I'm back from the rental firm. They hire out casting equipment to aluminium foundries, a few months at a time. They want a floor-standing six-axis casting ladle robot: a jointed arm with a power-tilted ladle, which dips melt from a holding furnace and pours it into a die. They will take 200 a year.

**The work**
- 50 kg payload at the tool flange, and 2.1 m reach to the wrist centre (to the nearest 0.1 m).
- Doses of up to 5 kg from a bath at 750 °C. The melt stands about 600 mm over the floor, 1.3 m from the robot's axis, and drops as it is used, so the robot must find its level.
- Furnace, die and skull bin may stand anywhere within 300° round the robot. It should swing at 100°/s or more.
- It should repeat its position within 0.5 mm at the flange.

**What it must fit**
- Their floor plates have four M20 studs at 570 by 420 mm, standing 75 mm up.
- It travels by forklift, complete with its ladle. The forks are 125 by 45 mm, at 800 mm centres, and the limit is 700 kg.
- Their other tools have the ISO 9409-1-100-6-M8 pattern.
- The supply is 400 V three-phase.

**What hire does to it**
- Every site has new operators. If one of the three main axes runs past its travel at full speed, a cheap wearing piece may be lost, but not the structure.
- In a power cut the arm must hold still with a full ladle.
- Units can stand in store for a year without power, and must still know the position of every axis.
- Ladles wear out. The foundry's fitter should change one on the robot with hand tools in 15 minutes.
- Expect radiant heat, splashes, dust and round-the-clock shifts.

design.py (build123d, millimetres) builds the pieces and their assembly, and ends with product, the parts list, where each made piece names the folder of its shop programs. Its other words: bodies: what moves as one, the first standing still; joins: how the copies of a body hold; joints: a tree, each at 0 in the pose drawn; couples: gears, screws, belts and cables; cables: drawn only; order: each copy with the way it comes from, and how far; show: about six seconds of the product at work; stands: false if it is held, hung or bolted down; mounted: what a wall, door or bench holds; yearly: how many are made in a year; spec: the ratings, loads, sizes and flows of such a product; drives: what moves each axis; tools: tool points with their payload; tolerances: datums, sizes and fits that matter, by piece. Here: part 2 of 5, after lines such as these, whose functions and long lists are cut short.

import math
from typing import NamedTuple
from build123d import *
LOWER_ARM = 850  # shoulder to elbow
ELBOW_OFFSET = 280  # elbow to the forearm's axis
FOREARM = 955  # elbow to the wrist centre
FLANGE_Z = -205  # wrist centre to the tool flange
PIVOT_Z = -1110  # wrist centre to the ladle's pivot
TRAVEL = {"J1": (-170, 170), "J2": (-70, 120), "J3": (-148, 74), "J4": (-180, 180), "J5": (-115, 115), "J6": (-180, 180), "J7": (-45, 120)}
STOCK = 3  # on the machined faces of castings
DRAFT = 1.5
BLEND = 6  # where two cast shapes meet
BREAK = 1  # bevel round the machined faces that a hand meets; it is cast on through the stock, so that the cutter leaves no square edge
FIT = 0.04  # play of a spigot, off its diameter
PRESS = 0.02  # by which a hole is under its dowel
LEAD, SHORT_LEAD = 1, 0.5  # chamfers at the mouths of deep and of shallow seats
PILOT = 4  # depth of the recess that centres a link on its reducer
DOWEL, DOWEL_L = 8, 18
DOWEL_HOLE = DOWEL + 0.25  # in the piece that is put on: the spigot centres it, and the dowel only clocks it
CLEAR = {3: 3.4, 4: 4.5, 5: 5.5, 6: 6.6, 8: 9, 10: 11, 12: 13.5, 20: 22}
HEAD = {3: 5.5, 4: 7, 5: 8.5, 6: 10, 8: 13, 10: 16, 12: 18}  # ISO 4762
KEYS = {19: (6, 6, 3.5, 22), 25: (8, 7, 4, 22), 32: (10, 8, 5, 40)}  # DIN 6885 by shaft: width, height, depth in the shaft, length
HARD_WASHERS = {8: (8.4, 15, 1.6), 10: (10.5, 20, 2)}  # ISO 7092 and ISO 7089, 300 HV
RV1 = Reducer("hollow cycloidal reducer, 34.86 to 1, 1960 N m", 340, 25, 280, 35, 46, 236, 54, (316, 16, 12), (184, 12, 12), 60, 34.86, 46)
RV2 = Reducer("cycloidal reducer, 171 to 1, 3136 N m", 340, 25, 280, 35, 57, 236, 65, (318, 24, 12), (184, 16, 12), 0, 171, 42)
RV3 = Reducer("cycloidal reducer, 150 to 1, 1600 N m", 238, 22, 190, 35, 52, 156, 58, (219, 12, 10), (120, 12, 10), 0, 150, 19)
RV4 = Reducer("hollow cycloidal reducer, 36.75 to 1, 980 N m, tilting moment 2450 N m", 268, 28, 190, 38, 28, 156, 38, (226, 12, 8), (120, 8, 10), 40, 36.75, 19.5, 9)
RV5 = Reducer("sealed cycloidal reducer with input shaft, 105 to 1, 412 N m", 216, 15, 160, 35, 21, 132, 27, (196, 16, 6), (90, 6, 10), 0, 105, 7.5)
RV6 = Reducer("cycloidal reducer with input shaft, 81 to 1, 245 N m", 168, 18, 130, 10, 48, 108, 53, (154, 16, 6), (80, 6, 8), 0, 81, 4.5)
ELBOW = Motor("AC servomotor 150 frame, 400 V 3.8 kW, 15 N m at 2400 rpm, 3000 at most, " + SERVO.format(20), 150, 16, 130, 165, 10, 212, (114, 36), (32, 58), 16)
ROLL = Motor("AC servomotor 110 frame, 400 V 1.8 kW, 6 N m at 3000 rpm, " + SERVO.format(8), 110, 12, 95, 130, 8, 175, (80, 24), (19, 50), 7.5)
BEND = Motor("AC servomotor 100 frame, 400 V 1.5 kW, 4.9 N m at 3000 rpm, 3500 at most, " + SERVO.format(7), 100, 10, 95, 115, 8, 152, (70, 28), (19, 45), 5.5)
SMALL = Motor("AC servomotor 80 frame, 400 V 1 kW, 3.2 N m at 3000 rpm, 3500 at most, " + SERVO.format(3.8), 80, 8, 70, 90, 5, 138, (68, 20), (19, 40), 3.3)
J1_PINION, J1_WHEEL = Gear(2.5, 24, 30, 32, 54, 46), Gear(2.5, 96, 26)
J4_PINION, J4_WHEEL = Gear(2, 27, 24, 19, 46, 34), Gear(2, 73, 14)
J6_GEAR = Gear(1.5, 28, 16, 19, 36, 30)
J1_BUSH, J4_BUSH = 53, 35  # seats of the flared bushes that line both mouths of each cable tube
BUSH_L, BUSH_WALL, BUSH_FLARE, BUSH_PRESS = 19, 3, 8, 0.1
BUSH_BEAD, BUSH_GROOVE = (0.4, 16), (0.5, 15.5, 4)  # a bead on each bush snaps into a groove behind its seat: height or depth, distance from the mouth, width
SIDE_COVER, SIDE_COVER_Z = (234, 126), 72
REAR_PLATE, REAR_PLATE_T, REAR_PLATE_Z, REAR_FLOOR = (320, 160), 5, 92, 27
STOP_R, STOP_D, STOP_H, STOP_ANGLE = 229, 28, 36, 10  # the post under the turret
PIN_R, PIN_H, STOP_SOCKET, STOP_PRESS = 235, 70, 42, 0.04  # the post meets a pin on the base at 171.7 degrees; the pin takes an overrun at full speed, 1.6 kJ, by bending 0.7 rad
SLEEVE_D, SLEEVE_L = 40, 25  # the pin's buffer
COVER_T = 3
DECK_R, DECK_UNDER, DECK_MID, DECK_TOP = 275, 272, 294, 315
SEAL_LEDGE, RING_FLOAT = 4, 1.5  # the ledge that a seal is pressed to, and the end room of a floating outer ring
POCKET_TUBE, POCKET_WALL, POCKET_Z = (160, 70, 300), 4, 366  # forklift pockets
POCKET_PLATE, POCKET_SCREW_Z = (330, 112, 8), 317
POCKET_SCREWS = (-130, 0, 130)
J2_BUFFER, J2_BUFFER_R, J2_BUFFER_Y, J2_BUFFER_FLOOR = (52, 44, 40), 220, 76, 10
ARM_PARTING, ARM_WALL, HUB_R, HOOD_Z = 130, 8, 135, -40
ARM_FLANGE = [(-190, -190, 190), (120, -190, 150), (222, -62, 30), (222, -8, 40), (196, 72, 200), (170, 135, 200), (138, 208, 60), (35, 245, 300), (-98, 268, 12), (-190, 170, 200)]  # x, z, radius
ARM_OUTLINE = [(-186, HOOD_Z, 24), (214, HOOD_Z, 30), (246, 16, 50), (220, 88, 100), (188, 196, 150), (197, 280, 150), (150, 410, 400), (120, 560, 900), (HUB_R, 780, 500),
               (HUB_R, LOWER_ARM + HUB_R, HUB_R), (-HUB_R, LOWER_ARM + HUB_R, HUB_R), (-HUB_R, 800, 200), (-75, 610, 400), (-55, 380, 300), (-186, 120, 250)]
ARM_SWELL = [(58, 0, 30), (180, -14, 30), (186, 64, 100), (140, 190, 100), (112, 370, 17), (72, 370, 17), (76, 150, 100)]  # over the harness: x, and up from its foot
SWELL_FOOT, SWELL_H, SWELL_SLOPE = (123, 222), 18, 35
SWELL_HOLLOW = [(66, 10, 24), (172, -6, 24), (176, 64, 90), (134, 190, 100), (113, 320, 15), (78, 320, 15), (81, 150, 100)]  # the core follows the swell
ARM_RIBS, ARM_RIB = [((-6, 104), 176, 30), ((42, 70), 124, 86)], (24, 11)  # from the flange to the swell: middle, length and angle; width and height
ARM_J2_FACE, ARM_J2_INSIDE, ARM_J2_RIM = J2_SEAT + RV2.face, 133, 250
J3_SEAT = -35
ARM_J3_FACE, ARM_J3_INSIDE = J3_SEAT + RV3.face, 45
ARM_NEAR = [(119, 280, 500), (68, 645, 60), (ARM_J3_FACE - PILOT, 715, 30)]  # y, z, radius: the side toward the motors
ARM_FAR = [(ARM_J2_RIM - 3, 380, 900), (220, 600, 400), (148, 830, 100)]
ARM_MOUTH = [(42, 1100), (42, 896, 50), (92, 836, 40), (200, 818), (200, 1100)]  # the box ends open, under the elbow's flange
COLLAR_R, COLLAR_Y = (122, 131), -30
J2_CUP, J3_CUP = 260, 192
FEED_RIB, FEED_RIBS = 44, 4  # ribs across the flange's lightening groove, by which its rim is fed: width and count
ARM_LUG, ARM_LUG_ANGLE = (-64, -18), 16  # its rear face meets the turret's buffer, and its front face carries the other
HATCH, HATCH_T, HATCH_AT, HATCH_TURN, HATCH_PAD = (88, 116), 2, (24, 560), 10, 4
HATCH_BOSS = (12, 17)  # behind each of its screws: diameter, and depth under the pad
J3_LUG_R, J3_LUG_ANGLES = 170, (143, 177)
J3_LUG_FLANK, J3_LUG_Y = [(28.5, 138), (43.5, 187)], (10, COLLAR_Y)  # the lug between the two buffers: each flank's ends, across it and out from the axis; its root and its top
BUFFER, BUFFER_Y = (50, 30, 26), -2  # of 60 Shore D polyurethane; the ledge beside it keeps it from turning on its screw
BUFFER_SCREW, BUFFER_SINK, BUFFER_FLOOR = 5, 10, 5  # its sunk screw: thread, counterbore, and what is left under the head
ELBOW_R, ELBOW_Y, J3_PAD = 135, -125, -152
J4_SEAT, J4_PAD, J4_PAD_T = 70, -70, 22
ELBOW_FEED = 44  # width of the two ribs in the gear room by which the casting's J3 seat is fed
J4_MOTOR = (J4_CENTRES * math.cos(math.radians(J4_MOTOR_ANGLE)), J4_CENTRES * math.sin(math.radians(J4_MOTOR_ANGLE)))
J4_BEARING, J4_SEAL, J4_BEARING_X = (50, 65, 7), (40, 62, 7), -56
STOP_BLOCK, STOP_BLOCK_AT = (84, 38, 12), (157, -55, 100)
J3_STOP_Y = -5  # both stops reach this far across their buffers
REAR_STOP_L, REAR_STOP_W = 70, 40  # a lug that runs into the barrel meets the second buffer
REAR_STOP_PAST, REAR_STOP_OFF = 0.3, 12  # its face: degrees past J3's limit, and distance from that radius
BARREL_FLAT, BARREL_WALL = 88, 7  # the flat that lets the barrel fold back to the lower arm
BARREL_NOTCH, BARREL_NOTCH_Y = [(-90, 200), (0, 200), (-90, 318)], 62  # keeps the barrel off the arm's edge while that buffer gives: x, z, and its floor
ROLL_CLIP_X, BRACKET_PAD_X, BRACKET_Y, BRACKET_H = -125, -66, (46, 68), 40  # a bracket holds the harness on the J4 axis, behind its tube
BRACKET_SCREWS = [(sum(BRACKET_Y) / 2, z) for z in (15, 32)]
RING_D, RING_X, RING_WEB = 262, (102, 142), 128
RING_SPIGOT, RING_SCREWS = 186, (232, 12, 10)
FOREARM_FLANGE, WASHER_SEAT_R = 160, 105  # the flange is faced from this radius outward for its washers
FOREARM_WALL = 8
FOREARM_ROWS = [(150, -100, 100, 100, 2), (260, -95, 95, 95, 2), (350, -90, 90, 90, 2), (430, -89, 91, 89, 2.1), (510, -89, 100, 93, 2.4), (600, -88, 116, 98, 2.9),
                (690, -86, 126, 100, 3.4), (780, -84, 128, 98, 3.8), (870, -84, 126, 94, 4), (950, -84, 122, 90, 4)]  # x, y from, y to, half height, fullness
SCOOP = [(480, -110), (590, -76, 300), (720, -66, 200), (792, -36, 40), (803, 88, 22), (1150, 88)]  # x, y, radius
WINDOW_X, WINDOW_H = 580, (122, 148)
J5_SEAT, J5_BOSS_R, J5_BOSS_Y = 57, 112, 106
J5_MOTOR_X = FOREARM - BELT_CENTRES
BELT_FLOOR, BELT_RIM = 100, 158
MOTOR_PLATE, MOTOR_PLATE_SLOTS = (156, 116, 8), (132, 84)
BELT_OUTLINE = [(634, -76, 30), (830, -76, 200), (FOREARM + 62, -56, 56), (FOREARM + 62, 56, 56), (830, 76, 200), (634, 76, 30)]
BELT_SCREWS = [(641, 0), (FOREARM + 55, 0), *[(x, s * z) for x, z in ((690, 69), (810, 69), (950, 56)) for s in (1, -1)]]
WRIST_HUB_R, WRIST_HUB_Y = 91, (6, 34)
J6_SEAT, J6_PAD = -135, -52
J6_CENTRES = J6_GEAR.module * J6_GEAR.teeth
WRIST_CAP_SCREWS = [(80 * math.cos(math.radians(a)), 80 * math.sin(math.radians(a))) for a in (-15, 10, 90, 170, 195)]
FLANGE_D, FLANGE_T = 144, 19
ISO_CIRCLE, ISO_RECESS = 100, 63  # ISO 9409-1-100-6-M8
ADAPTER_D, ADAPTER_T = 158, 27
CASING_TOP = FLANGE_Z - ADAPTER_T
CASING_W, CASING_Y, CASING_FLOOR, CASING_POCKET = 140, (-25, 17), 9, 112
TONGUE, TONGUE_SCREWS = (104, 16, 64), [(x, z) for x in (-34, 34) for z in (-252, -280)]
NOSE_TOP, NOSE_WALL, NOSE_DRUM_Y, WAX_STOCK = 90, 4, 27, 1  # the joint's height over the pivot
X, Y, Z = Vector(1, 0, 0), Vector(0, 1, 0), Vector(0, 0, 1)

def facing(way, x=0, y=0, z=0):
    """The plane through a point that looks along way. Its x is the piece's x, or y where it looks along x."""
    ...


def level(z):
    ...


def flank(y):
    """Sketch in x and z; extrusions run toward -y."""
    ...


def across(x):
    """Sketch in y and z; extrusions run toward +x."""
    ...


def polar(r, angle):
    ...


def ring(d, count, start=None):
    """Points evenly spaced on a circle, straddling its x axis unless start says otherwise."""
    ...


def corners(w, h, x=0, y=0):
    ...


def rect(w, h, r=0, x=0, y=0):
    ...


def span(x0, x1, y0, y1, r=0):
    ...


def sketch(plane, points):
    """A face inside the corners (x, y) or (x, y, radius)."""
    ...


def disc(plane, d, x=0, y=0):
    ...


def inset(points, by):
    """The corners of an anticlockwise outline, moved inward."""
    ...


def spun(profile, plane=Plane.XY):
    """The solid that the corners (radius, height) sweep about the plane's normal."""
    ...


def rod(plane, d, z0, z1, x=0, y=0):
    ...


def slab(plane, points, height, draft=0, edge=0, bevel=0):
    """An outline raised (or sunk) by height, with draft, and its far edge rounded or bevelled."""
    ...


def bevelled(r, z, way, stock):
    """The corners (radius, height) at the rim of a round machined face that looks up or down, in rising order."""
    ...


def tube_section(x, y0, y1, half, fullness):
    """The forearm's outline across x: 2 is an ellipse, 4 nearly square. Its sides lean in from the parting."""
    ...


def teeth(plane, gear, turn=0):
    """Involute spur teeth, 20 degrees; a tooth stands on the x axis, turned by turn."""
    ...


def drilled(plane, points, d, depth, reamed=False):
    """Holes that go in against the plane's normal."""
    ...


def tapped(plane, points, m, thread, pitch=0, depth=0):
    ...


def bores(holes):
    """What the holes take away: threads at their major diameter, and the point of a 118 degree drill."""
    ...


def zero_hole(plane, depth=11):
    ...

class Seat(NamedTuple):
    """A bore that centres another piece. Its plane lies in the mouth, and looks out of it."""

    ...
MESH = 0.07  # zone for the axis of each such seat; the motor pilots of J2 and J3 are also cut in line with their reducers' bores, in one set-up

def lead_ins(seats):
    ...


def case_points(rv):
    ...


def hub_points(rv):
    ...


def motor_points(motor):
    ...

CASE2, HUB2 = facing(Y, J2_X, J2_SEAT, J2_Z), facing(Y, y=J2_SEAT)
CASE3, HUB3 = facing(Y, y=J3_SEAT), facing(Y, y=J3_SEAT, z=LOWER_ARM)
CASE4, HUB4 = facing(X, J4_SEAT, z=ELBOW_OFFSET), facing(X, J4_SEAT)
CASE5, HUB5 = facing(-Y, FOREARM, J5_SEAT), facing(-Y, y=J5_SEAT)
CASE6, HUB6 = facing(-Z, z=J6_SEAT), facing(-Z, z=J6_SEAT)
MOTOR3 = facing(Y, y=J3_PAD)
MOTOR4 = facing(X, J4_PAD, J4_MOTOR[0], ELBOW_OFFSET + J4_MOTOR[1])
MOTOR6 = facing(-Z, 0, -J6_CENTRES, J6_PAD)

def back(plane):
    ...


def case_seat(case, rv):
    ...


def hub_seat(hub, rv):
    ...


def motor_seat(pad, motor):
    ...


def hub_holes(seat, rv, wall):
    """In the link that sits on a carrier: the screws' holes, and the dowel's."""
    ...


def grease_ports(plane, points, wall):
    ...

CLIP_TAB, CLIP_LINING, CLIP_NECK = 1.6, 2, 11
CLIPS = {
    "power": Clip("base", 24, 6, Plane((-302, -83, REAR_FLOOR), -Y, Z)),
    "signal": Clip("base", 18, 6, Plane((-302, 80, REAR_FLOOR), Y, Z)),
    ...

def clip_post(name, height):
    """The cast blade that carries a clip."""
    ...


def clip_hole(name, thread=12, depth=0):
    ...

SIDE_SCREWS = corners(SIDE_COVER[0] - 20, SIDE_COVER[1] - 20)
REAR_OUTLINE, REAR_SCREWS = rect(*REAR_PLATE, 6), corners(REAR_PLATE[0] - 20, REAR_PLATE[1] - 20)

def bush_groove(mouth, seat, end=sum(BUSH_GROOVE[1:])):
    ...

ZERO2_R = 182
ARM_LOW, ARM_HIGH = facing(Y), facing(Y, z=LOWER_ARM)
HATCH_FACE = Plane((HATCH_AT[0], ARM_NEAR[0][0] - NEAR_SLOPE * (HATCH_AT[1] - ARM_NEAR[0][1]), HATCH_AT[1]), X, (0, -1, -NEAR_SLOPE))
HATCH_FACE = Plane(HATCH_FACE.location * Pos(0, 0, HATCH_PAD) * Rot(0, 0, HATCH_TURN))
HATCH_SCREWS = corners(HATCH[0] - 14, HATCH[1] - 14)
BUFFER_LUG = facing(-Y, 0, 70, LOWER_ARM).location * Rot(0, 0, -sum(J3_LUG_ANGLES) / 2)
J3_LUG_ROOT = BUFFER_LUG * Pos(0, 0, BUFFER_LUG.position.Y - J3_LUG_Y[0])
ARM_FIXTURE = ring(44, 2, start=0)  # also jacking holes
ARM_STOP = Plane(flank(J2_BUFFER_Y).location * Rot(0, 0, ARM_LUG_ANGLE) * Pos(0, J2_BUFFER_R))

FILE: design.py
FRONT_BUFFER = Plane(ARM_STOP.location * Pos(ARM_LUG[1], 0) * Rot(0, 90 - DRAFT, 90))
ARM_SEATS = [hub_seat(HUB2, RV2), hub_seat(HUB3, RV3)]
SWELL_FACE = Plane((0, *SWELL_FOOT), X, (0, -1, -0.08))


def buffer_seat(side):
    """A drafted flank of the J3 lug, at the middle of the buffer that is screwed to it."""
    inner, outer = [Vector(side * x, out) for x, out in J3_LUG_FLANK]
    along = (outer - inner) * side
    root = Plane((inner + outer) / 2, along, along.cross(Z))
    return Plane(J3_LUG_ROOT * root.location * Rot(-DRAFT, 0, 0) * Pos(0, J3_LUG_Y[0] - BUFFER_Y + BUFFER[1] / 2))


BUFFER_SEATS = [buffer_seat(side) for side in (-1, 1)]


def arm_band(wall):
    """What lies between the arm's two cranked sides."""
    near, far = [(y + wall, z, r) for y, z, r in ARM_NEAR], [(y - wall, z, r) for y, z, r in ARM_FAR]
    return slab(across(-300), [(near[0][0], -300), *near, (near[-1][0], 1100), (far[-1][0], 1100), *far[::-1], (far[0][0], -300)], 600)


def arm_box(wall, radii):
    """The box section, or with a wall the room in it; its near and far edges rounded."""
    with BuildPart() as box:
        add([slab(flank(ARM_PARTING), inset(ARM_OUTLINE, wall), way * 140, DRAFT) for way in (1, -1)])
        add(arm_band(wall and wall + 1), mode=Mode.INTERSECT)
        for way, r in zip((-1, 1), radii):
            sides = [f for f in box.faces() if way * f.normal_at().Y > 0.5]
            if r:
                fillet([e for e in box.edges() if sum(any(e.is_same(k) for k in f.edges()) for f in sides) == 1], r)
    return box.part


def arm_skin(stock=0):
    with BuildPart() as skin:
        add(arm_box(0, (9, 16)))
        add(spun([(0, COLLAR_Y), (COLLAR_R[1] - 2, COLLAR_Y, 2), (COLLAR_R[1], 50), (0, 50)], ARM_HIGH))
        fillet(skin.edges(Select.NEW), BLEND)
        add(slab(SWELL_FACE, ARM_SWELL, SWELL_H, SWELL_SLOPE, 8))
        fillet(skin.edges(Select.NEW), BLEND)
        add([slab(Plane(SWELL_FACE.location * Pos(*middle, -1) * Rot(0, 0, angle)), rect(length, ARM_RIB[0], 11), ARM_RIB[1], 25, 4) for middle, length, angle in ARM_RIBS])
        add(slab(flank(30), span(COLLAR_R[1] - 5, COLLAR_R[1] + 10, LOWER_ARM - 12, LOWER_ARM + 12, 4), 38, DRAFT, 2))  # the pad for the elbow's witness mark
        add(slab(HATCH_FACE.offset(-HATCH_PAD - 2), rect(HATCH[0] + 26, HATCH[1] + 30, 14), HATCH_PAD + 2, 40))
        # the shoulder is a flat flange, under a hood that is open round the carrier's screws
        add(spun([(0, 230), (J2_CUP / 2 + 26, 230), *bevelled(J2_CUP / 2 + 24, ARM_J2_RIM, 1, stock), (0, ARM_J2_RIM + stock)], ARM_LOW) & slab(flank(300), span(-200, 200, HOOD_Z + 22, 200), 100))
        add(spun([(0, ARM_PARTING), (J2_CUP / 2 - 3, ARM_PARTING, 6), (J2_CUP / 2, ARM_J2_RIM - BREAK), (J2_CUP / 2 + BREAK + 5, ARM_J2_RIM + 5), (0, ARM_J2_RIM + 5)], ARM_LOW), mode=Mode.SUBTRACT)
        add(slab(flank(ARM_PARTING), ARM_FLANGE, ARM_PARTING - ARM_J2_FACE + PILOT, DRAFT, 3))
        add(spun([(37, ARM_PARTING - 3), (113, ARM_PARTING - 3), (107, ARM_J2_INSIDE), (107 - stock, ARM_J2_INSIDE + stock), (43 + stock, ARM_J2_INSIDE + stock), (43, ARM_J2_INSIDE)], ARM_LOW))
        root = ARM_J2_FACE + 2 - J2_BUFFER_Y
        spread, half = root * math.tan(math.radians(DRAFT)), J2_BUFFER[0] / 2 + 2
        add(slab(ARM_STOP.offset(-root), span(ARM_LUG[0] - spread, ARM_LUG[1] + spread, -half, half, 4), root + J2_BUFFER[1] / 2, DRAFT, 2))
        fillet(skin.edges(Select.NEW), BLEND)
        add(clip_post("lower arm", 40))
        add(BUFFER_LUG * slab(Plane.XY, [(-48, 116, 6), (48, 116, 6), (70, 182, 6), (0, 196, 150), (-70, 182, 6)], 70 - BUFFER_Y, DRAFT))
        add(J3_LUG_ROOT * slab(Plane.XY, [(side * x, out, 3) for side in (1, -1) for x, out in J3_LUG_FLANK[::side]], J3_LUG_Y[0] - J3_LUG_Y[1], DRAFT, 2))
    return skin.part


def arm_rooms(stock=0):
    with BuildPart() as rooms:
        add(arm_box(ARM_WALL, (0, 8)))
        add(slab(SWELL_FACE.offset(-ARM_WALL - 2), SWELL_HOLLOW, SWELL_H, SWELL_SLOPE))
        add(rod(ARM_LOW, J2_CUP + 2 * ARM_WALL, 0, 300), mode=Mode.SUBTRACT)
        add([slab(across(-200), ARM_MOUTH, 400), rod(ARM_HIGH, J3_CUP, 40, 200)])
        seat, inside = RV3.hub_screws[0] / 2 + 14, ARM_J3_INSIDE
        add(spun([(0, 0), (seat + 40, 0), (seat + 40, inside - 19), (seat + 3, inside - 3), (seat, inside), (seat - stock, inside + stock), (40 + stock, inside + stock), (40, inside),
                  (36, inside - 6), (0, inside - 6)], ARM_HIGH), mode=Mode.SUBTRACT)
        add([*(rod(HATCH_FACE, HATCH_BOSS[0], 0, -HATCH_BOSS[1], *p) for p in HATCH_SCREWS), clip_post("mouth", 84)], mode=Mode.SUBTRACT)
        add(BUFFER_LUG * slab(Plane.XY.offset(-10), [(-44, 140, 8), (44, 140, 8), (54, 178, 8), (-54, 178, 8)], 62, 3, 4))
        add(slab(HATCH_FACE.offset(6), rect(HATCH[0] - 30, HATCH[1] - 30, 12), -30))
        add(slab(across(150), span(142, 228, HOOD_Z - 20, -4, 14), 110))  # the conduit's way in
        add(slab(Plane((186, 192, 74), Y, (0.95, 0, 0.31)), rect(72, 42, 20), 50))
    return rooms.part


def arm_seats(stock=0):
    """The recesses that centre the arm on the two carriers."""
    low = [(0, 90), (RV2.hub / 2 - stock, 90), (RV2.hub / 2 - stock, ARM_J2_FACE - stock), (72 + stock, ARM_J2_FACE - stock), (72, ARM_J2_FACE), (66, ARM_J2_FACE + 7), (0, ARM_J2_FACE + 7)]
    relief = [(128, 100), (176, 100), (172, 118, 3), (132, 118, 3)]
    high = [(0, COLLAR_Y - 5), (COLLAR_R[0] + 1, COLLAR_Y - 5), (COLLAR_R[0] - 1, ARM_J3_FACE - PILOT), (RV3.hub / 2 - stock, ARM_J3_FACE - PILOT), (RV3.hub / 2 - stock, ARM_J3_FACE - stock),
            (44 + stock, ARM_J3_FACE - stock), (44, ARM_J3_FACE), (40, ARM_J3_FACE + 3), (0, ARM_J3_FACE + 3)]
    ribs = [Rot(0, (k + 0.5) * 360 / FEED_RIBS, 0) * slab(flank(ARM_PARTING), span(100, 200, -FEED_RIB / 2, FEED_RIB / 2), 40, 2 * DRAFT) for k in range(FEED_RIBS)]
    return [spun(low, ARM_LOW), *(spun(relief, ARM_LOW) - ribs).solids(), spun(high, ARM_HIGH)]


def arm_fixture_holes():
    return drilled(ARM_LOW.offset(ARM_PARTING), ARM_FIXTURE, 11, 24) + drilled(ARM_HIGH.offset(ARM_J3_INSIDE - 6), ARM_FIXTURE, 11, 22)


def arm_holes():
    holes = hub_holes(HUB2, RV2, ARM_J2_INSIDE - ARM_J2_FACE) + hub_holes(HUB3, RV3, ARM_J3_INSIDE - ARM_J3_FACE)
    holes += tapped(HATCH_FACE, HATCH_SCREWS, 5, 10) + clip_hole("lower arm") + clip_hole("mouth") + drilled(flank(ARM_J2_FACE - PILOT), [(200, -52)], 11, 32)
    holes += zero_hole(facing(Y, 0, ARM_PARTING, -ZERO2_R), 28) + zero_hole(facing(-X, -COLLAR_R[1], COLLAR_Y + 12, LOWER_ARM), 13)  # J2 and J3
    holes += tapped(Plane(J3_LUG_ROOT).offset(J3_LUG_Y[0] - J3_LUG_Y[1]), [(x, 158) for x in (-14, 14)], 6, 12)  # for a block that narrows J3's travel
    return holes + [h for seat in BUFFER_SEATS for h in tapped(seat, [(0, 0)], BUFFER_SCREW, 13)] + tapped(FRONT_BUFFER, [(0, 0)], 6, 15)


def make_lower_arm():
    with BuildPart() as arm:
        add(arm_skin())
        add([arm_rooms(), *arm_seats()], mode=Mode.SUBTRACT)
        add(lead_ins(ARM_SEATS), mode=Mode.SUBTRACT)
        add(bores(arm_fixture_holes() + arm_holes()), mode=Mode.SUBTRACT)
    return arm.part


# ================================================================ Elbow housing
ELBOW_AXIS, ROLL_AXIS = facing(Y), facing(X, z=ELBOW_OFFSET)
STOP_PAD_Z, STOP_PAD_ROOT = (75, 122), (114, 58)  # the pad's underside, from its root to its face, lies flat on the first buffer half a degree past J3's limit
STOP_PAD_Y = (STOP_BLOCK_AT[1] - STOP_BLOCK[0] / 2, J3_STOP_Y)
STOP_PAD_STEP = (290, -12)  # clears the lower arm's witness pad: diameter and floor
ELBOW_OUTLINE = [(-ELBOW_R, -ELBOW_R, ELBOW_R), (ELBOW_R, -ELBOW_R, ELBOW_R), (ELBOW_R, 70, 300), (102, 180, 100), (64, 240, 20), (64, 290, 10), (-40, 290, 10), (-ELBOW_R, 196, 90)]
STOP_FACE = facing(X, *STOP_BLOCK_AT)
REAR_STOP = Plane(flank(J3_STOP_Y).location * Rot(0, 0, TRAVEL["J3"][0] - REAR_STOP_PAST - J3_LUG_ANGLES[1]) * Pos(REAR_STOP_OFF, J3_LUG_R))
STOP_SCREWS = corners(STOP_BLOCK[0] - 18, STOP_BLOCK[1] - 18)
STOP_HOLES = STOP_SCREWS + ring(24, 2, start=0)
BRACKET_PAD = Plane((BRACKET_PAD_X, 0, CLIPS["roll"].seat.origin.Z), -Y, -X)
BRACKET_HOLES = [(-y, z) for y, z in BRACKET_SCREWS]
ELBOW_PORTS = [(0, -100), (0, 100)]
ROLL_PORT, ROLL_DRAIN = facing(Z, -22, 0, ELBOW_OFFSET + ELBOW_R + 2), facing(-Y, 16, ELBOW_Y, 214)  # J4's grease goes in on top, and out low at the side
ROLL_VENT = facing(-Y, J4_PAD + 46, J4_MOTOR[0] - 56, ELBOW_OFFSET + J4_MOTOR[1] + 10)  # on the swell round the pinion
J4_BEARING_SEAT, J4_SEAL_SEAT = Seat(facing(X, -48, z=ELBOW_OFFSET), J4_BEARING[1], position=MESH), Seat(facing(-X, J4_PAD, z=ELBOW_OFFSET), J4_SEAL[1], grade="H8")
ELBOW_SEATS = [case_seat(CASE3, RV3), case_seat(CASE4, RV4), motor_seat(MOTOR3, ELBOW), motor_seat(MOTOR4, ROLL), J4_BEARING_SEAT, J4_SEAL_SEAT]
DISH, DISH_Z, CRESCENT_R, CRESCENT_Z, CRESCENT_FLOOR = (228, 268), 20, 118, 100, -98  # the dish round the J3 motor is deeper in a crescent above it
DISH_RIBS = [(45, 132), (135, 132), (225, 119), (315, 119)]  # from the corners of its pad: angle and end


def crescent(wall=0):
    """The pocket, or with a wall the metal that holds it."""
    with BuildSketch() as outline:
        add(sketch(Plane.XY, inset(rect(*DISH, 112, 0, DISH_Z), 6 - wall)))
        Circle(CRESCENT_R - wall, mode=Mode.SUBTRACT)
        add(sketch(Plane.XY, span(-DISH[0], DISH[0], -DISH[1], CRESCENT_Z - wall)), mode=Mode.SUBTRACT)
        fillet(outline.vertices().filter_by_position(Axis.Y, 0, CRESCENT_Z + 1), 5)
    return Solid.extrude_taper(-(flank(ELBOW_Y) * outline.face()), Y * (CRESCENT_FLOOR - ELBOW_Y + wall), DRAFT)


def barrel_relief(wall=0):
    """What the barrel loses on its far underside, behind the reducer."""
    near, knee = BARREL_FLAT - wall, 0.3 * wall - 41
    flat = slab(Plane((0, 0, ELBOW_OFFSET), X, (0, 1, 1)).offset(-150), [(knee - 38, near - 24), (knee, near), (70, near), (70, 170), (knee - 38, 170)], 300)
    notch = slab(flank(BARREL_NOTCH_Y - wall), inset(BARREL_NOTCH, -wall), -80, -DRAFT)
    return [flat - spun([(0, -30), (68 - 1.25 * wall, -30), (143 - 1.25 * wall, 72), (0, 72)], ROLL_AXIS),
            notch - spun([(0, -70), (70 - 1.1 * wall, -70), (105 - 1.1 * wall, 10), (0, 10)], ROLL_AXIS)]


def elbow_skin(stock=0):
    with BuildPart() as skin:
        add(slab(flank(J3_SEAT - 3), ELBOW_OUTLINE, J3_SEAT - 3 - ELBOW_Y, DRAFT, 10))
        add([slab(flank(ELBOW_Y - 1), rect(*DISH, 112, 0, DISH_Z), -13, 20), crescent()], mode=Mode.SUBTRACT)
        add(slab(flank(ELBOW_Y + 16), rect(160, 160, 14), ELBOW_Y + 16 - J3_PAD + stock, DRAFT, bevel=BREAK + stock))
        for angle, end in DISH_RIBS:
            rib = Plane(flank(ELBOW_Y).location * Rot(0, 0, angle))
            add(Solid.make_loft([sketch(rib.offset(up), span(94, to, -half, half, 3)).outer_wire() for up, to, half in ((-14, end + 1, 6), (-4, end, 5), (-1, 112, 4.5), (14, 103, 4))], ruled=True))
        add(spun([(0, J3_SEAT - 10), (124, J3_SEAT - 10), *bevelled(123, J3_SEAT, 1, stock), (0, J3_SEAT + stock)], ELBOW_AXIS))
        add(rod(ROLL_AXIS, 2 * ELBOW_R + 2, J4_SEAT + stock, 200), mode=Mode.SUBTRACT)  # clears the roll reducer and ring
        add(spun([(0, J4_PAD - stock), *bevelled(44, J4_PAD, -1, stock), (48, -60), (104, -60, 22), (ELBOW_R, 10, 120), *bevelled(ELBOW_R, J4_SEAT, 1, stock), (0, J4_SEAT + stock)], ROLL_AXIS) - barrel_relief())
        add([clip_post("elbow", 22), slab(BRACKET_PAD, span(-BRACKET_Y[1], -BRACKET_Y[0] - 3, 2, BRACKET_H + 2, 4), -10)])
        add(rod(ROLL_AXIS, 92, J4_PAD - 40, J4_PAD - stock), mode=Mode.SUBTRACT)
        middle, pad = MOTOR4.offset(J4_PAD_T / 2), rect(114, 114, 10)
        add([slab(middle, pad, J4_PAD_T / 2, edge=4), slab(middle, pad, -J4_PAD_T / 2 - stock, bevel=BREAK + stock)])
        add(spun([(0, 10), (54, 10), (50, 62, 30), (0, 84)], MOTOR4))  # swells round the pinion
        add(spun([(0, -14), (13, -14), (11, 0, 2), (0, 0)], ROLL_VENT))
        stop = [STOP_PAD_ROOT, (STOP_BLOCK_AT[0], STOP_PAD_Z[0]), *[(STOP_BLOCK_AT[0] + stock, z) for z in STOP_PAD_Z], (STOP_PAD_ROOT[0], STOP_PAD_Z[1])]
        add(slab(flank(STOP_PAD_Y[1]), stop, STOP_PAD_Y[1] - STOP_PAD_Y[0]) - rod(ELBOW_AXIS, *STOP_PAD_STEP, 0))
        add(rod(ELBOW_AXIS, 2 * COLLAR_R[1] + 8, J3_SEAT + STOCK, 0), mode=Mode.SUBTRACT)  # clears the lower arm's collar
        root = J3_STOP_Y - J3_SEAT + 10
        add(slab(REAR_STOP.offset(root), span(0, REAR_STOP_L, -REAR_STOP_W / 2, REAR_STOP_W / 2, 4), -root, DRAFT, 2))
        fillet(skin.edges(Select.NEW), BLEND / 2)
        add(spun([(0, -30), (17, -30), (15, 0, 2), (0, 0)], ROLL_PORT))
        fillet(skin.edges(Select.NEW), BLEND / 2)
        add(slab(level(ELBOW_OFFSET + ELBOW_R - 6), span(50, J4_SEAT - 2, -10, 10, 3), 20, 8, 2))  # boss for J4's zero hole
        fillet(skin.edges(Select.NEW), BLEND / 2)
    return skin.part


def elbow_rooms(stock=0):
    """The two gear rooms, and the hollow in the web between them."""
    pilot, r = ELBOW.pilot / 2 - stock, RV3.body / 2 - stock
    deep = J3_SEAT - RV3.spigot - 3
    j3 = spun([(0, J3_PAD - STOCK), (pilot, J3_PAD - STOCK), (pilot, J3_PAD + 34), (70, J3_PAD + 34), (70, ELBOW_Y + 24), (122, ELBOW_Y + 24, 6), (122, deep - 5, 6), (88, deep - 5), (88, deep + stock),
               (r, deep + stock), (r, J3_SEAT + 8), (0, J3_SEAT + 8)], ELBOW_AXIS)
    r, deep, seat = RV4.body / 2 - stock, J4_SEAT - RV4.spigot - 2, J4_BEARING[1] / 2 - stock
    ledge, floor = J4_SEAL[1] / 2 - SEAL_LEDGE - stock, J4_BEARING_X - RING_FLOAT + stock
    seal = [(ledge, J4_PAD - 10)] if stock else [(J4_SEAL[1] / 2, J4_PAD - 10), (J4_SEAL[1] / 2, J4_PAD + J4_SEAL[2]), (ledge, J4_PAD + J4_SEAL[2])]
    with BuildPart() as j4:
        add(spun([(0, J4_PAD - 10), *seal, (ledge, floor), (seat, floor), (seat, -48),
                  (96, -48, 14), (120, 6, 40), (122, deep - 5, 6), (88, deep - 5), (88, deep + stock), (r, deep + stock),
                  (r, J4_SEAT + 10), (0, J4_SEAT + 10)], ROLL_AXIS) - barrel_relief(BARREL_WALL))
        add(spun([(0, -10), (ROLL.pilot / 2 - stock, -10), (ROLL.pilot / 2 - stock, 12 - stock), (40, 12 - stock), (39, 64, 16), (0, 68)], MOTOR4))
    with BuildPart() as web:
        add(slab(flank(J3_SEAT - 14), [(-150, 60), (-40, 60), (112, 60), (88, 172, 20), (50, 220), (-70, 220), (-112, 176), (-150, 176)], J3_SEAT - 14 - ELBOW_Y - 22))
        add([rod(ELBOW_AXIS, 266, ELBOW_Y, 0), spun([(0, -60), (106, -60, 22), (ELBOW_R, 10, 120), (ELBOW_R, J4_SEAT - 12), (ELBOW_R + 11, J4_SEAT - 10), (ELBOW_R + 11, 200), (0, 200)], ROLL_AXIS)], mode=Mode.SUBTRACT)
    ribs = [slab(facing(X * side, side * ELBOW_R, (ELBOW_Y + J3_SEAT) / 2), rect(J3_SEAT - ELBOW_Y, ELBOW_FEED), RV3.body / 2 + 1 - ELBOW_R, 2 * DRAFT) for side in (1, -1)]
    return [j3 - crescent(8) - ribs, j4.part, web.part - crescent(8)]


def elbow_fixture_holes():
    """For lifting, and for the machining fixture."""
    return drilled(flank(ELBOW_Y), [(-101, 176), (-118, 90), (94, 124)], 11, J3_SEAT - ELBOW_Y + 2)


def elbow_holes():
    holes = tapped(CASE3, case_points(RV3), 10, 21) + tapped(back(MOTOR3), motor_points(ELBOW), 10, 22) + tapped(CASE4, case_points(RV4), 8, 19)
    holes += [h for x, y in motor_points(ROLL) for h in tapped(back(MOTOR4), [(x, y)], 8, 15, depth=27 if x < 0 else 19)]  # the outer two go through the pad
    holes += grease_ports(flank(ELBOW_Y + 12), ELBOW_PORTS, 12) + grease_ports(ROLL_PORT, [(0, 0)], 30) + grease_ports(ROLL_DRAIN, [(0, 0)], 30) + grease_ports(ROLL_VENT, [(0, 0)], 18)
    holes += zero_hole(facing(-X, -ELBOW_R, J3_SEAT - 15)) + zero_hole(facing(Z, 59, 0, ELBOW_OFFSET + ELBOW_R + 14), 13)  # J3 and J4
    return holes + tapped(STOP_FACE, STOP_SCREWS, 6, 12) + clip_hole("elbow") + tapped(BRACKET_PAD, BRACKET_HOLES, 5, 11)

def make_elbow_housing():
    with BuildPart() as elbow:
        add(elbow_skin())
        add(elbow_rooms(), mode=Mode.SUBTRACT)
        add(lead_ins(ELBOW_SEATS), mode=Mode.SUBTRACT)
        add(bores(elbow_fixture_holes() + elbow_holes()), mode=Mode.SUBTRACT)
    return elbow.part


# ================================================================ Forearm
BEND_AXIS = facing(Y, FOREARM)
PLATE_SCREWS = corners(*MOTOR_PLATE_SLOTS, J5_MOTOR_X)
FOREARM_SEATS = [Seat(CASE5, RV5.body), Seat(facing(-X, RING_X[1]), RING_SPIGOT, SHORT_LEAD)]
HOSE_BOSSES = [facing(way, 636, -50, 95 * way.Z) for way in (Z, -Z)]  # over and under the window, for the user's hoses
ZERO4 = facing(Z, (RING_X[1] + FOREARM_FLANGE) / 2, z=RING_D / 2 + 4)


def forearm_tube(wall=0):
    return Solid.make_loft([tube_section(x, y0 + wall, y1 - wall, half - wall, n) for x, y0, y1, half, n in FOREARM_ROWS])


def window_boss():
    """Carries the clip at the window's end."""
    return spun([(0, -18), (9, -18, 3), (8, 0), (0, 0)], CLIPS["window"].seat)


def forearm_skin(stock=0):
    with BuildPart() as skin:
        add(forearm_tube())
        add(slab(level(-150), [*SCOOP, (1150, -150), (480, -150)], 300), mode=Mode.SUBTRACT)
        add(spun([(0, RING_X[1] - stock), *bevelled(RING_D / 2, RING_X[1], -1, stock), *bevelled(RING_D / 2, FOREARM_FLANGE, 1, 0),
                  (101, FOREARM_FLANGE, 4), (98, FOREARM_FLANGE + 22), (0, FOREARM_FLANGE + 22)], across(0)))
        if stock:
            add(spun([(WASHER_SEAT_R, FOREARM_FLANGE), *bevelled(RING_D / 2, FOREARM_FLANGE, 1, stock / 2), (WASHER_SEAT_R + 1, FOREARM_FLANGE + stock / 2)], across(0)))
        add(spun([(0, J5_SEAT - stock), *bevelled(J5_BOSS_R, J5_SEAT, -1, stock), (J5_BOSS_R, J5_BOSS_Y + 2, 14), (84, 130, 20), (0, 130)], BEND_AXIS))
        fillet(skin.edges(Select.NEW), BLEND)
        add(slab(flank(BELT_RIM + stock), BELT_OUTLINE, BELT_RIM + stock - 94, bevel=BREAK + stock))
        fillet(skin.edges(Select.NEW), BLEND / 2)
        add(slab(ZERO4.offset(-8), rect(15, 22, 3), 8, 8, 1))  # boss for J4's zero hole
        add([spun([(0, -14), (14, -14), (11, 0, 2), (0, 0)], boss) for boss in HOSE_BOSSES])
        add(window_boss())
    return skin.part


def forearm_rooms(stock=0):
    with BuildPart() as rooms:
        add(forearm_tube(FOREARM_WALL))
        wall = [(x, y + FOREARM_WALL) for x, y, *_ in SCOOP[:3]]
        add(slab(level(-150), [(100, -150), (470, -150), *wall, (wall[-1][0], -150), (900, -150), (900, 40), (794, 40), (794, 88, 10), (620, 88), (560, 140), (100, 140)], 300), mode=Mode.INTERSECT)
        add([rod(across(0), 2 * RING_D, 100, FOREARM_FLANGE + 12), clip_post("forearm", 56), window_boss()], mode=Mode.SUBTRACT)
        r = RING_SPIGOT / 2 - stock
        add(spun([(0, RING_X[1] - 10), (r, RING_X[1] - 10), (r, RING_X[1] + 6 - stock), (84, RING_X[1] + 6 - stock), (84, FOREARM_FLANGE + 20), (0, FOREARM_FLANGE + 20)], across(0)))
        side = [(840, WINDOW_H[1] / 2, 0), (SCOOP[2][0], WINDOW_H[1] / 2, 200), (WINDOW_X, WINDOW_H[0] / 2, WINDOW_H[0] / 2)]
        add(slab(flank(30), side + [(x, -z, r) for x, z, r in side[::-1]], 140))
        # the belt's pocket, the motor's way through its floor, and the reducer's seat
        add(slab(flank(BELT_RIM + 10), inset(BELT_OUTLINE, 14)[1:5] + [(648, 62, 11), (648, -62, 11)], BELT_RIM + 10 - BELT_FLOOR - STOCK))
        add(slab(flank(BELT_FLOOR + 5), rect(MOTOR_PLATE[0] + 6, MOTOR_PLATE[1] + 6, 11, J5_MOTOR_X), 5 - stock))
        add(slab(flank(BELT_FLOOR + 5), rect(BEND.frame + 10, BEND.frame + 6, 8, J5_MOTOR_X), 30))
        r, deep = RV5.body / 2 - stock, J5_SEAT + RV5.spigot + 2 - stock
        add(spun([(0, J5_SEAT - 10), (r, J5_SEAT - 10), (r, deep), (30, deep), (30, BELT_FLOOR + 10), (0, BELT_FLOOR + 10)], BEND_AXIS))
    return rooms.part


def forearm_holes():
    return (tapped(CASE5, case_points(RV5), 6, 17) + tapped(facing(Y, y=BELT_RIM), BELT_SCREWS, 5, 11) + tapped(facing(Y, y=BELT_FLOOR), PLATE_SCREWS, 6, 15) + clip_hole("forearm") + clip_hole("window", depth=24)
            + [h for boss in HOSE_BOSSES for h in tapped(boss, [(0, 0)], 6, 9)]
            + drilled(facing(-X, RING_X[1]), ring(*RING_SCREWS[:2], start=0), CLEAR[10], FOREARM_FLANGE - RING_X[1] + 4)
            + drilled(facing(-X, RING_X[1]), [polar(RING_SCREWS[0] / 2, 15)], DOWEL_HOLE, 13)
            + zero_hole(ZERO4, 10) + zero_hole(facing(-(X + Z).normalized(), FOREARM, J5_SEAT + 13).offset(J5_BOSS_R)))  # J4 and J5


def make_forearm():
    with BuildPart() as forearm:
        add(forearm_skin())
        add(forearm_rooms(), mode=Mode.SUBTRACT)
        add(lead_ins(FOREARM_SEATS), mode=Mode.SUBTRACT)
        add(bores(forearm_holes()), mode=Mode.SUBTRACT)
    return forearm.part


# ================================================================ Wrist body
WRIST_AXIS, WRIST_SUNK, WRIST_SHOULDER = facing(Y), 13, -62
WRIST_SEATS = [case_seat(CASE6, RV6), motor_seat(MOTOR6, SMALL), hub_seat(HUB5, RV5)]
WRIST_PAD_T, WRIST_NECK_R = 16, 38
WRIST_PORTS = [facing(-Y, 6, -J6_CENTRES - WRIST_NECK_R, -80), facing(-X, -RV6.outer / 2, z=J6_SEAT + 21)]  # J6's grease goes in at the gears, and out over the reducer


def wrist_skin(stock=0):
    """Drawn from the sand along y, both ways from y = 0."""
    with BuildPart() as skin:
        r = WRIST_HUB_R + 0.5
        add(slab(flank(0), [(-74, -118), (74, -118), (r, -20, 200), (r, r, r), (-r, r, r), (-r, -20, 200)], -WRIST_HUB_Y[1], DRAFT))
        add(slab(flank(WRIST_HUB_Y[0]), span(-100, 100, WRIST_SHOULDER, 100), 10), mode=Mode.SUBTRACT)
        add(spun([(0, J6_SEAT - stock), (RV6.outer / 2, J6_SEAT - stock), (RV6.outer / 2, -104, 50), (58, WRIST_SHOULDER, 10), (0, WRIST_SHOULDER)]))
        add(slab(flank(WRIST_HUB_Y[0]), span(-45, 45, J6_PAD - WRIST_PAD_T - 2, 0, 6), WRIST_HUB_Y[0] + J6_CENTRES + 43, DRAFT, 3) - slab(level(J6_PAD + stock), rect(200, 200), 60))  # the motor's pad
        neck = [(WRIST_NECK_R + 2, WRIST_HUB_Y[0], 0), (WRIST_NECK_R - 1, -J6_CENTRES - WRIST_NECK_R, WRIST_NECK_R - 4)]
        add(slab(level(-116), neck + [(-x, y, r) for x, y, r in neck[::-1]], J6_PAD + 108))
        fillet(skin.edges(Select.NEW).filter_by_position(Axis.Z, -116, -84), BLEND)
        add(slab(flank(WRIST_HUB_Y[0]), [(-76, -124, 24), (76, -124, 24), (87, J6_PAD - 1, 24), (-87, J6_PAD - 1, 24)], 44, 22))  # cheeks from the hub down to the bell
        add(spun([(0, WRIST_HUB_Y[1]), (J5_BOSS_R + 3, WRIST_HUB_Y[1]), (J5_BOSS_R + 5, 100), (0, 100)], WRIST_AXIS), mode=Mode.SUBTRACT)  # clears the forearm's cheek
        for side in (1, -1):  # the thumb-shaped hollows beside the motor
            add(spun([(0, 0), (13, 0, 12), (13, 57, 12), (0, 57)], Plane((side * 63, -46, -78), z_dir=(side * 0.3, 0.85, 0.42))), mode=Mode.SUBTRACT)
        for name in ("hub", "bell"):  # flats for the clips
            add(slab(CLIPS[name].seat, rect(50, 50), 10), mode=Mode.SUBTRACT)
    return skin.part


def wrist_rooms(stock=0):
    """The reducer's seat, the gear room, and the recess on the J5 carrier."""
    r, deep, low = RV6.body / 2 - stock, J6_SEAT + RV6.spigot + 2 - stock, J6_SEAT + 8
    with BuildPart() as room:
        add(spun([(0, J6_SEAT - 10), (r, J6_SEAT - 10), (r, deep), (0, deep)]))
        add(slab(level(low), [(-50, -30, 20), (-26, -68, 14), (26, -68, 14), (50, -30, 20), (50, 25, 14), (-50, 25, 14)], -93 - low))
        add(slab(level(low), span(-26, 26, -J6_CENTRES - 28, 26, 26), -66 - low))
        add(rod(MOTOR6, SMALL.pilot - 2 * stock, -10, 8 - stock))
        add(rod(MOTOR6, 54, 0, 30))
    return [room.part, rod(WRIST_AXIS, RV5.hub - 2 * stock, J5_SEAT - RV5.face + stock, 60)]


def wrist_holes():
    return (hub_holes(HUB5, RV5, J5_SEAT - RV5.face - WRIST_HUB_Y[0] - 7) + tapped(CASE6, case_points(RV6), 6, 14, depth=17.5)
            + [h for x, y in motor_points(SMALL) for h in tapped(back(MOTOR6), [(x, y)], 5, 10, depth=WRIST_PAD_T + 4 if y < 0 else 0)]  # the outer two go through the pad
            + tapped(flank(WRIST_HUB_Y[0]), WRIST_CAP_SCREWS, 4, 9) + grease_ports(WRIST_PORTS[0], [(0, 0)], 11) + grease_ports(WRIST_PORTS[1], [(0, 0)], 32) + clip_hole("hub") + clip_hole("bell", 10)
            + zero_hole(facing((Z - X).normalized(), y=WRIST_HUB_Y[0] + 16).offset(WRIST_HUB_R + 0.5)) + zero_hole(facing(Y, 0, RV6.outer / 2, J6_SEAT + 9), 10))  # J5 and J6


def make_wrist_body():
    with BuildPart() as wrist:
        add(wrist_skin())
        add(wrist_rooms(), mode=Mode.SUBTRACT)
        add(lead_ins(WRIST_SEATS), mode=Mode.SUBTRACT)
        add([rod(WRIST_AXIS, HARD_WASHERS[10][1] + 1, 0, WRIST_HUB_Y[0] + WRIST_SUNK, x, y) for x, y in hub_points(RV5)], mode=Mode.SUBTRACT)
        add(bores(wrist_holes()), mode=Mode.SUBTRACT)
    return wrist.part


# ================================================================ Covers and plates; each lies on z = 0
TOP = Plane.XY
CONNECTORS, CONNECTOR_SCREWS, CONNECTOR_CUT = [(-72, 0), (72, 0)], (103, 32), (82, 35)  # size 16B bulkhead housings
BOARD, BOARD_AT, BOARD_HOLES, STANDOFF_L = (80, 56, 1.6), (48, 0), (70, 46), 10
CELL, CELLS = (26, 50), [(-78, 0, 1), (-22, 0, -1)]  # x, y, and the way the clip's tab points
CLIP_POSTS = [(x + way * (CELL[0] / 2 + CLIP_NECK), y + way * 10) for x, y, way in CELLS]
BOARD_PLUGS = [(-24, -12), (-24, 12), (24, 0)]  # the two cells, and the lead to the signal connector
BOARD_POSTS = corners(*BOARD_HOLES, *BOARD_AT)
POST_D = {3: 4.2, 5: 7.1}
EARTH_AT = (0, -52)
WRIST_CAP_T, WRIST_CAP_LOW = 2, -48
LID_T, BUFFER_BORE = 2, 13
BRACKET_SHELF = [(-2 * COVER_T, BRACKET_Y[1]), (-28, BRACKET_Y[1], 10), (-69, 34, 10), (-69, -8, 4), (-49, -8, 4), (-49, 16, 10), (-22, BRACKET_Y[0], 10), (-2 * COVER_T, BRACKET_Y[0])]
BRACKET_CLIP = (ROLL_CLIP_X - BRACKET_PAD_X, CLIPS["roll"].seat.origin.Y)


def plate(outline, thickness, holes=(), windows=()):
    """A flat piece: its outline, round holes (points, diameter) and other windows."""
    with BuildPart() as flat:
        extrude(outline, thickness)
        for points, d in holes:
            with BuildSketch():
                with Locations(*points):
                    Circle(d / 2)
            extrude(amount=thickness, mode=Mode.SUBTRACT)
        for window in windows:
            extrude(window, thickness, mode=Mode.SUBTRACT)
    return flat.part


def make_side_cover():
    return plate(sketch(TOP, rect(*SIDE_COVER, 4)), COVER_T, [(SIDE_SCREWS, CLEAR[6]), (BOARD_POSTS, POST_D[3]), (CLIP_POSTS, POST_D[5])])


def connector_plate_holes():
    return (tapped(level(REAR_PLATE_T), [p for x, y in CONNECTORS for p in corners(*CONNECTOR_SCREWS, x, y)], 4, REAR_PLATE_T + 2, depth=REAR_PLATE_T + 5)
            + tapped(level(REAR_PLATE_T), [EARTH_AT], 6, REAR_PLATE_T + 2, depth=REAR_PLATE_T + 6))


def make_connector_plate():
    with BuildPart() as panel:
        add(plate(sketch(TOP, REAR_OUTLINE), REAR_PLATE_T, [(REAR_SCREWS, CLEAR[6])], [sketch(TOP, rect(*CONNECTOR_CUT, 2, x, y)) for x, y in CONNECTORS]))
        add(bores(connector_plate_holes()), mode=Mode.SUBTRACT)
    return panel.part


def make_battery_board():
    return plate(sketch(TOP, rect(*BOARD[:2])), BOARD[2], [(corners(*BOARD_HOLES), 3.2)])


def make_arm_hatch():
    return plate(sketch(TOP, rect(*HATCH, 3)), HATCH_T, [(HATCH_SCREWS, CLEAR[5])])


def make_belt_cover():
    return plate(sketch(TOP, BELT_OUTLINE), COVER_T, [(BELT_SCREWS, CLEAR[5])])


def make_wrist_cap():
    r = WRIST_HUB_R - 1
    return plate(sketch(TOP, [(-r + 6, WRIST_CAP_LOW, 4), (r - 6, WRIST_CAP_LOW, 4), (r, -14, 100), (r, r, r), (-r, r, r), (-r, -14, 100)]), WRIST_CAP_T, [(WRIST_CAP_SCREWS, CLEAR[4])])


def make_stop_block():
    return plate(sketch(TOP, rect(*STOP_BLOCK[:2], 4)), STOP_BLOCK[2], [(STOP_HOLES, CLEAR[6])])


def make_buffer():
    """Its screw lies deeper than it is ever squeezed."""
    with BuildPart() as block:
        add(plate(sketch(TOP, rect(*BUFFER[:2])), BUFFER[2], [([(0, 0)], CLEAR[BUFFER_SCREW])]))
        extrude(disc(level(BUFFER_FLOOR), BUFFER_SINK), BUFFER[2], mode=Mode.SUBTRACT)
    return block.part


def make_shoulder_buffer():
    """Its screw lies deeper than it is ever squeezed."""
    with BuildPart() as block:
        add(plate(sketch(TOP, rect(*J2_BUFFER[:2])), J2_BUFFER[2], [([(0, 0)], CLEAR[6])]))
        extrude(disc(level(J2_BUFFER_FLOOR), BUFFER_BORE), J2_BUFFER[2], mode=Mode.SUBTRACT)
    return block.part


def make_clip_bracket():
    """Its shelf lies under z = 0, and its foot is bent up at x = 0."""
    t, (y0, y1) = COVER_T, BRACKET_Y
    with BuildPart() as bracket:
        extrude(sketch(level(-t), BRACKET_SHELF), t)
        extrude(sketch(flank(y1), [(-2 * t, -t), (0, -t, 2 * t), (0, BRACKET_H), (-t, BRACKET_H), (-t, 0, t), (-2 * t, 0)]), y1 - y0)
        add([rod(across(0), CLEAR[5], -t, 0, *p) for p in BRACKET_SCREWS], mode=Mode.SUBTRACT)
        add(rod(TOP, CLEAR[6], -t, 0, *BRACKET_CLIP), mode=Mode.SUBTRACT)
    return bracket.part


def motor_plate_holes():
    return tapped(level(MOTOR_PLATE[2]), motor_points(BEND), BEND.screw, MOTOR_PLATE[2] + 3, depth=MOTOR_PLATE[2] + 8)


def make_motor_plate():
    """Slides on its slots to tension the wrist's belt."""
    with BuildPart() as slide:
        add(plate(sketch(TOP, rect(*MOTOR_PLATE[:2], 10)), MOTOR_PLATE[2], [([(0, 0)], BEND.pilot + 0.4)], [sketch(TOP, rect(10.6, CLEAR[6], CLEAR[6] / 2, *p)) for p in corners(*MOTOR_PLATE_SLOTS)]))
        add(bores(motor_plate_holes()), mode=Mode.SUBTRACT)
    return slide.part


def make_pocket_tube():
    w, h, length = POCKET_TUBE
    with BuildPart() as tube:
        with BuildSketch(across(-length / 2)):
            RectangleRounded(w, h, 2 * POCKET_WALL)
            RectangleRounded(w - 2 * POCKET_WALL, h - 2 * POCKET_WALL, POCKET_WALL, mode=Mode.SUBTRACT)
        extrude(amount=length)
    return tube.part


POCKET_OUTLINE = rect(*POCKET_PLATE[:2], 10, 0, DECK_MID + POCKET_PLATE[1] / 2 + 1 - POCKET_SCREW_Z)


def make_pocket_plate():
    return plate(sketch(TOP, POCKET_OUTLINE), POCKET_PLATE[2], [([(x, 0) for x in POCKET_SCREWS], CLEAR[12])])


# ================================================================ Turned pieces; each about its z axis
STOP_POST, STOP_PIN = [[(0, 0), (STOP_D / 2 - 1, 0), ((STOP_D + STOP_PRESS) / 2, 3), ((STOP_D + STOP_PRESS) / 2, length - 1), (STOP_D / 2 - 1, length), (0, length)] for length in (STOP_SOCKET + STOP_H, STOP_SOCKET + PIN_H)]
J1_TUBE_L, J4_TUBE_L, TUBE_COLLAR, TUBE_SEAT = 236, 186, 5, 28


def revolved(profile, holes=()):
    with BuildPart() as piece:
        revolve(sketch(Plane.XZ, profile), Axis.Z)
        if holes:
            add(bores(holes), mode=Mode.SUBTRACT)
    return piece.part


def make_stop_post():
    return revolved(STOP_POST)


def make_stop_pin():
    return revolved(STOP_PIN)


def make_stop_sleeve():
    """Stretched over the pin."""
    return plate(disc(TOP, SLEEVE_D), SLEEVE_L, [([(0, 0)], STOP_D - 0.5)])


def tube_profile(rv, length, stock=0):
    """Pressed into a hollow carrier's H7 bore up to its collar; the far end is hardened, is ground in line with that seat, and runs in a lip seal."""
    r, (wall, tight, bush) = rv.bore / 2, (4, 0.07, J1_BUSH) if rv is RV1 else (3, 0.05, J4_BUSH)
    inside, seat = r - wall, r + 1 + tight / 2 + stock
    mouth = [(bush / 2 + SHORT_LEAD, length), (bush / 2, length - SHORT_LEAD), (bush / 2, length - BUSH_L - 1), (inside, length - BUSH_L - 2)]
    return [(inside + LEAD, 0), (r + 4.5, 0), (r + 4.5, TUBE_COLLAR), (seat, TUBE_COLLAR), (seat, TUBE_SEAT), (r + stock, TUBE_SEAT + 3), (r + stock, length - 3), (r - 1, length), *mouth, (inside, LEAD)]


def bush_profile(seat):
    """Its collar stands on z = 0, and its bore flares out to the face."""
    r, bore = (seat + BUSH_PRESS) / 2, seat / 2 - BUSH_WALL
    rim = bore + BUSH_FLARE + 1
    bead = [(seat / 2 + BUSH_BEAD[0], -BUSH_BEAD[1] - SHORT_LEAD), (seat / 2 + BUSH_BEAD[0], -BUSH_BEAD[1]), (r, -BUSH_BEAD[1])]
    return [(bore + LEAD, -BUSH_L), (r - SHORT_LEAD, -BUSH_L), *bead, (r, 0), (rim, 0), (rim, BUSH_FLARE), (bore, BUSH_FLARE, BUSH_FLARE), (bore, LEAD - BUSH_L)]


def make_swing_bush():
    return revolved(bush_profile(J1_BUSH))


def make_roll_bush():
    return revolved(bush_profile(J4_BUSH))


def cable_tube(rv, length, seat):
    with BuildPart() as tube:
        add(revolved(tube_profile(rv, length)))
        add(bush_groove(level(length), seat), mode=Mode.SUBTRACT)
    return tube.part


def make_cable_tube():
    return cable_tube(RV1, J1_TUBE_L, J1_BUSH)


def make_cable_sleeve():
    return cable_tube(RV4, J4_TUBE_L, J4_BUSH)


RING_BACK, RING_FLOOR, RING_FRONT = (x - J4_SEAT - RV4.face for x in (RING_X[0], RING_WEB, RING_X[1]))
ROLL_RING = [(J4_BUSH / 2 + BUSH_GROOVE[0], 0), (RV4.hub / 2, 0), (RV4.hub / 2, RING_BACK + SHORT_LEAD), (RV4.hub / 2 + SHORT_LEAD, RING_BACK), (RING_D / 2 - 1, RING_BACK), (RING_D / 2, RING_BACK + 1), (RING_D / 2, RING_FRONT - 1), (RING_D / 2 - 1, RING_FRONT),
             (RING_SPIGOT / 2 - 2 * FIT, RING_FRONT), (RING_SPIGOT / 2 - 2 * FIT, RING_FRONT + 4), (RING_SPIGOT / 2 - 1, RING_FRONT + 5), (82, RING_FRONT + 5), (82, RING_FLOOR),
             (J4_BUSH / 2 + SHORT_LEAD, RING_FLOOR), (J4_BUSH / 2, RING_FLOOR - SHORT_LEAD), (J4_BUSH / 2, RING_FLOOR - BUSH_GROOVE[1]), (J4_BUSH / 2 + BUSH_GROOVE[0], RING_FLOOR - BUSH_GROOVE[1])]


def roll_ring_holes():
    front = level(RING_FRONT)
    return (hub_holes(level(-RV4.face), RV4, RING_FLOOR) + tapped(front, ring(*RING_SCREWS[:2], start=0), 10, 25)
            + drilled(front, [polar(RING_SCREWS[0] / 2, -15)], DOWEL - PRESS, 13, reamed=True))


def make_roll_ring():
    return revolved(ROLL_RING, roll_ring_holes())


FLANGE_FACE = -FLANGE_Z + J6_SEAT - RV6.face
TOOL_FLANGE = [(10, 0), (RV6.hub / 2, 0), (RV6.hub / 2, FLANGE_FACE - FLANGE_T + SHORT_LEAD), (RV6.hub / 2 + SHORT_LEAD, FLANGE_FACE - FLANGE_T),
               (FLANGE_D / 2 - 1, FLANGE_FACE - FLANGE_T), (FLANGE_D / 2, FLANGE_FACE - FLANGE_T + 1), (FLANGE_D / 2, FLANGE_FACE - 1),
               (FLANGE_D / 2 - 1, FLANGE_FACE), (ISO_RECESS / 2 + SHORT_LEAD, FLANGE_FACE), (ISO_RECESS / 2, FLANGE_FACE - SHORT_LEAD), (ISO_RECESS / 2, FLANGE_FACE - 6), (10, FLANGE_FACE - 6)]
FLANGE_SUNK = 9


def tool_flange_holes():
    """ISO 9409-1-100-6-M8 on the face."""
    face = level(FLANGE_FACE)
    return hub_holes(level(-RV6.face), RV6, FLANGE_FACE) + tapped(face, ring(ISO_CIRCLE, 6), 8, 15, depth=FLANGE_T + 5) + drilled(face, [(ISO_CIRCLE / 2, 0)], DOWEL - PRESS, 12.5, reamed=True)


def flange_zero_hole():
    return zero_hole(facing(-Y, 0, -FLANGE_D / 2, FLANGE_FACE - FLANGE_T / 2))


def make_tool_flange():
    with BuildPart() as flange:
        add(revolved(TOOL_FLANGE, tool_flange_holes() + flange_zero_hole()))
        add([rod(TOP, HEAD[8] + 1, FLANGE_FACE - FLANGE_SUNK, FLANGE_FACE, *p) for p in hub_points(RV6)], mode=Mode.SUBTRACT)
    return flange.part


def keyway(plane, bore, z0, z1):
    width, height, sunk, _ = KEYS[bore]
    return slab(plane.offset(z0), span(0, bore / 2 + height - sunk + 0.3, -width / 2, width / 2), z1 - z0)


def pinion_profile(gear, bore):
    tip, hub, low = gear.module * (gear.teeth + 2) / 2, gear.hub / 2, gear.length - gear.width
    return [(gear.bore / 2 + SHORT_LEAD, 0), (hub - 0.5, 0), (hub, 0.5), (hub, low), (tip, low), (tip, gear.length), (bore / 2, gear.length), (bore / 2, SHORT_LEAD + (gear.bore - bore) / 2)]


def pinion(gear):
    with BuildPart() as piece:
        revolve(sketch(Plane.XZ, [(0, 0), *pinion_profile(gear, gear.bore)[1:4], (0, gear.length - gear.width)]), Axis.Z)
        extrude(teeth(level(gear.length - gear.width), gear), gear.width)
        add([rod(TOP, gear.bore, 0, gear.length), keyway(TOP, gear.bore, 0, gear.length)], mode=Mode.SUBTRACT)
        add(lead_ins([Seat(back(TOP), gear.bore, SHORT_LEAD)]), mode=Mode.SUBTRACT)
    return piece.part


def make_swing_pinion():
    return pinion(J1_PINION)


def make_roll_pinion():
    return pinion(J4_PINION)


def make_wrist_gear():
    return pinion(J6_GEAR)


# ================================================================ Ladle tool
ADAPTER = [(0, -5), (ISO_RECESS / 2 - 0.8, -5), ((ISO_RECESS - FIT) / 2, -4.2), ((ISO_RECESS - FIT) / 2, 0), (ADAPTER_D / 2 - 1, 0), (ADAPTER_D / 2, 1), (ADAPTER_D / 2, ADAPTER_T), (0, ADAPTER_T)]
TONGUE_OUTLINE = [(-TONGUE[0] / 2, -CASING_FLOOR, 2), (TONGUE[0] / 2, -CASING_FLOOR, 2), (TONGUE[0] / 2, TONGUE[1] - CASING_FLOOR, 2), (5, TONGUE[1] - CASING_FLOOR, 11), (5, 36, 4),
                  (-5, 36, 4), (-5, TONGUE[1] - CASING_FLOOR, 11), (-TONGUE[0] / 2, TONGUE[1] - CASING_FLOOR, 2)]
GUSSET_SLOPE = [(37, ADAPTER_T + 10), (19, ADAPTER_T + TONGUE[2])]  # y, z


def adapter_holes():
    return (drilled(level(0).rotated((180, 0, 0)), ring(ISO_CIRCLE, 6), CLEAR[8], ADAPTER_T + 4) + drilled(back(level(0)), [(ISO_CIRCLE / 2, 0)], DOWEL_HOLE, 13)
            + tapped(flank(-CASING_FLOOR), [(x, FLANGE_Z - z) for x, z in TONGUE_SCREWS], 10, TONGUE[1] + 3, depth=TONGUE[1] + 8))


def make_adapter():
    with BuildPart() as adapter:
        revolve(sketch(Plane.XZ, ADAPTER), Axis.Z)
        extrude(sketch(level(ADAPTER_T), TONGUE_OUTLINE), TONGUE[2])  # the tongue that the casing is screwed to, with its gusset
        extrude(sketch(across(0), [*GUSSET_SLOPE, (GUSSET_SLOPE[0][0], GUSSET_SLOPE[1][1])]), 10, both=True, mode=Mode.SUBTRACT)
        add(bores(adapter_holes()), mode=Mode.SUBTRACT)
    return adapter.part


HALF_W, END_R, CASING_FOOT = CASING_W / 2, 50, PIVOT_Z + NOSE_TOP
CASING_OUTLINE = span(-HALF_W, HALF_W, CASING_FOOT, CASING_TOP)
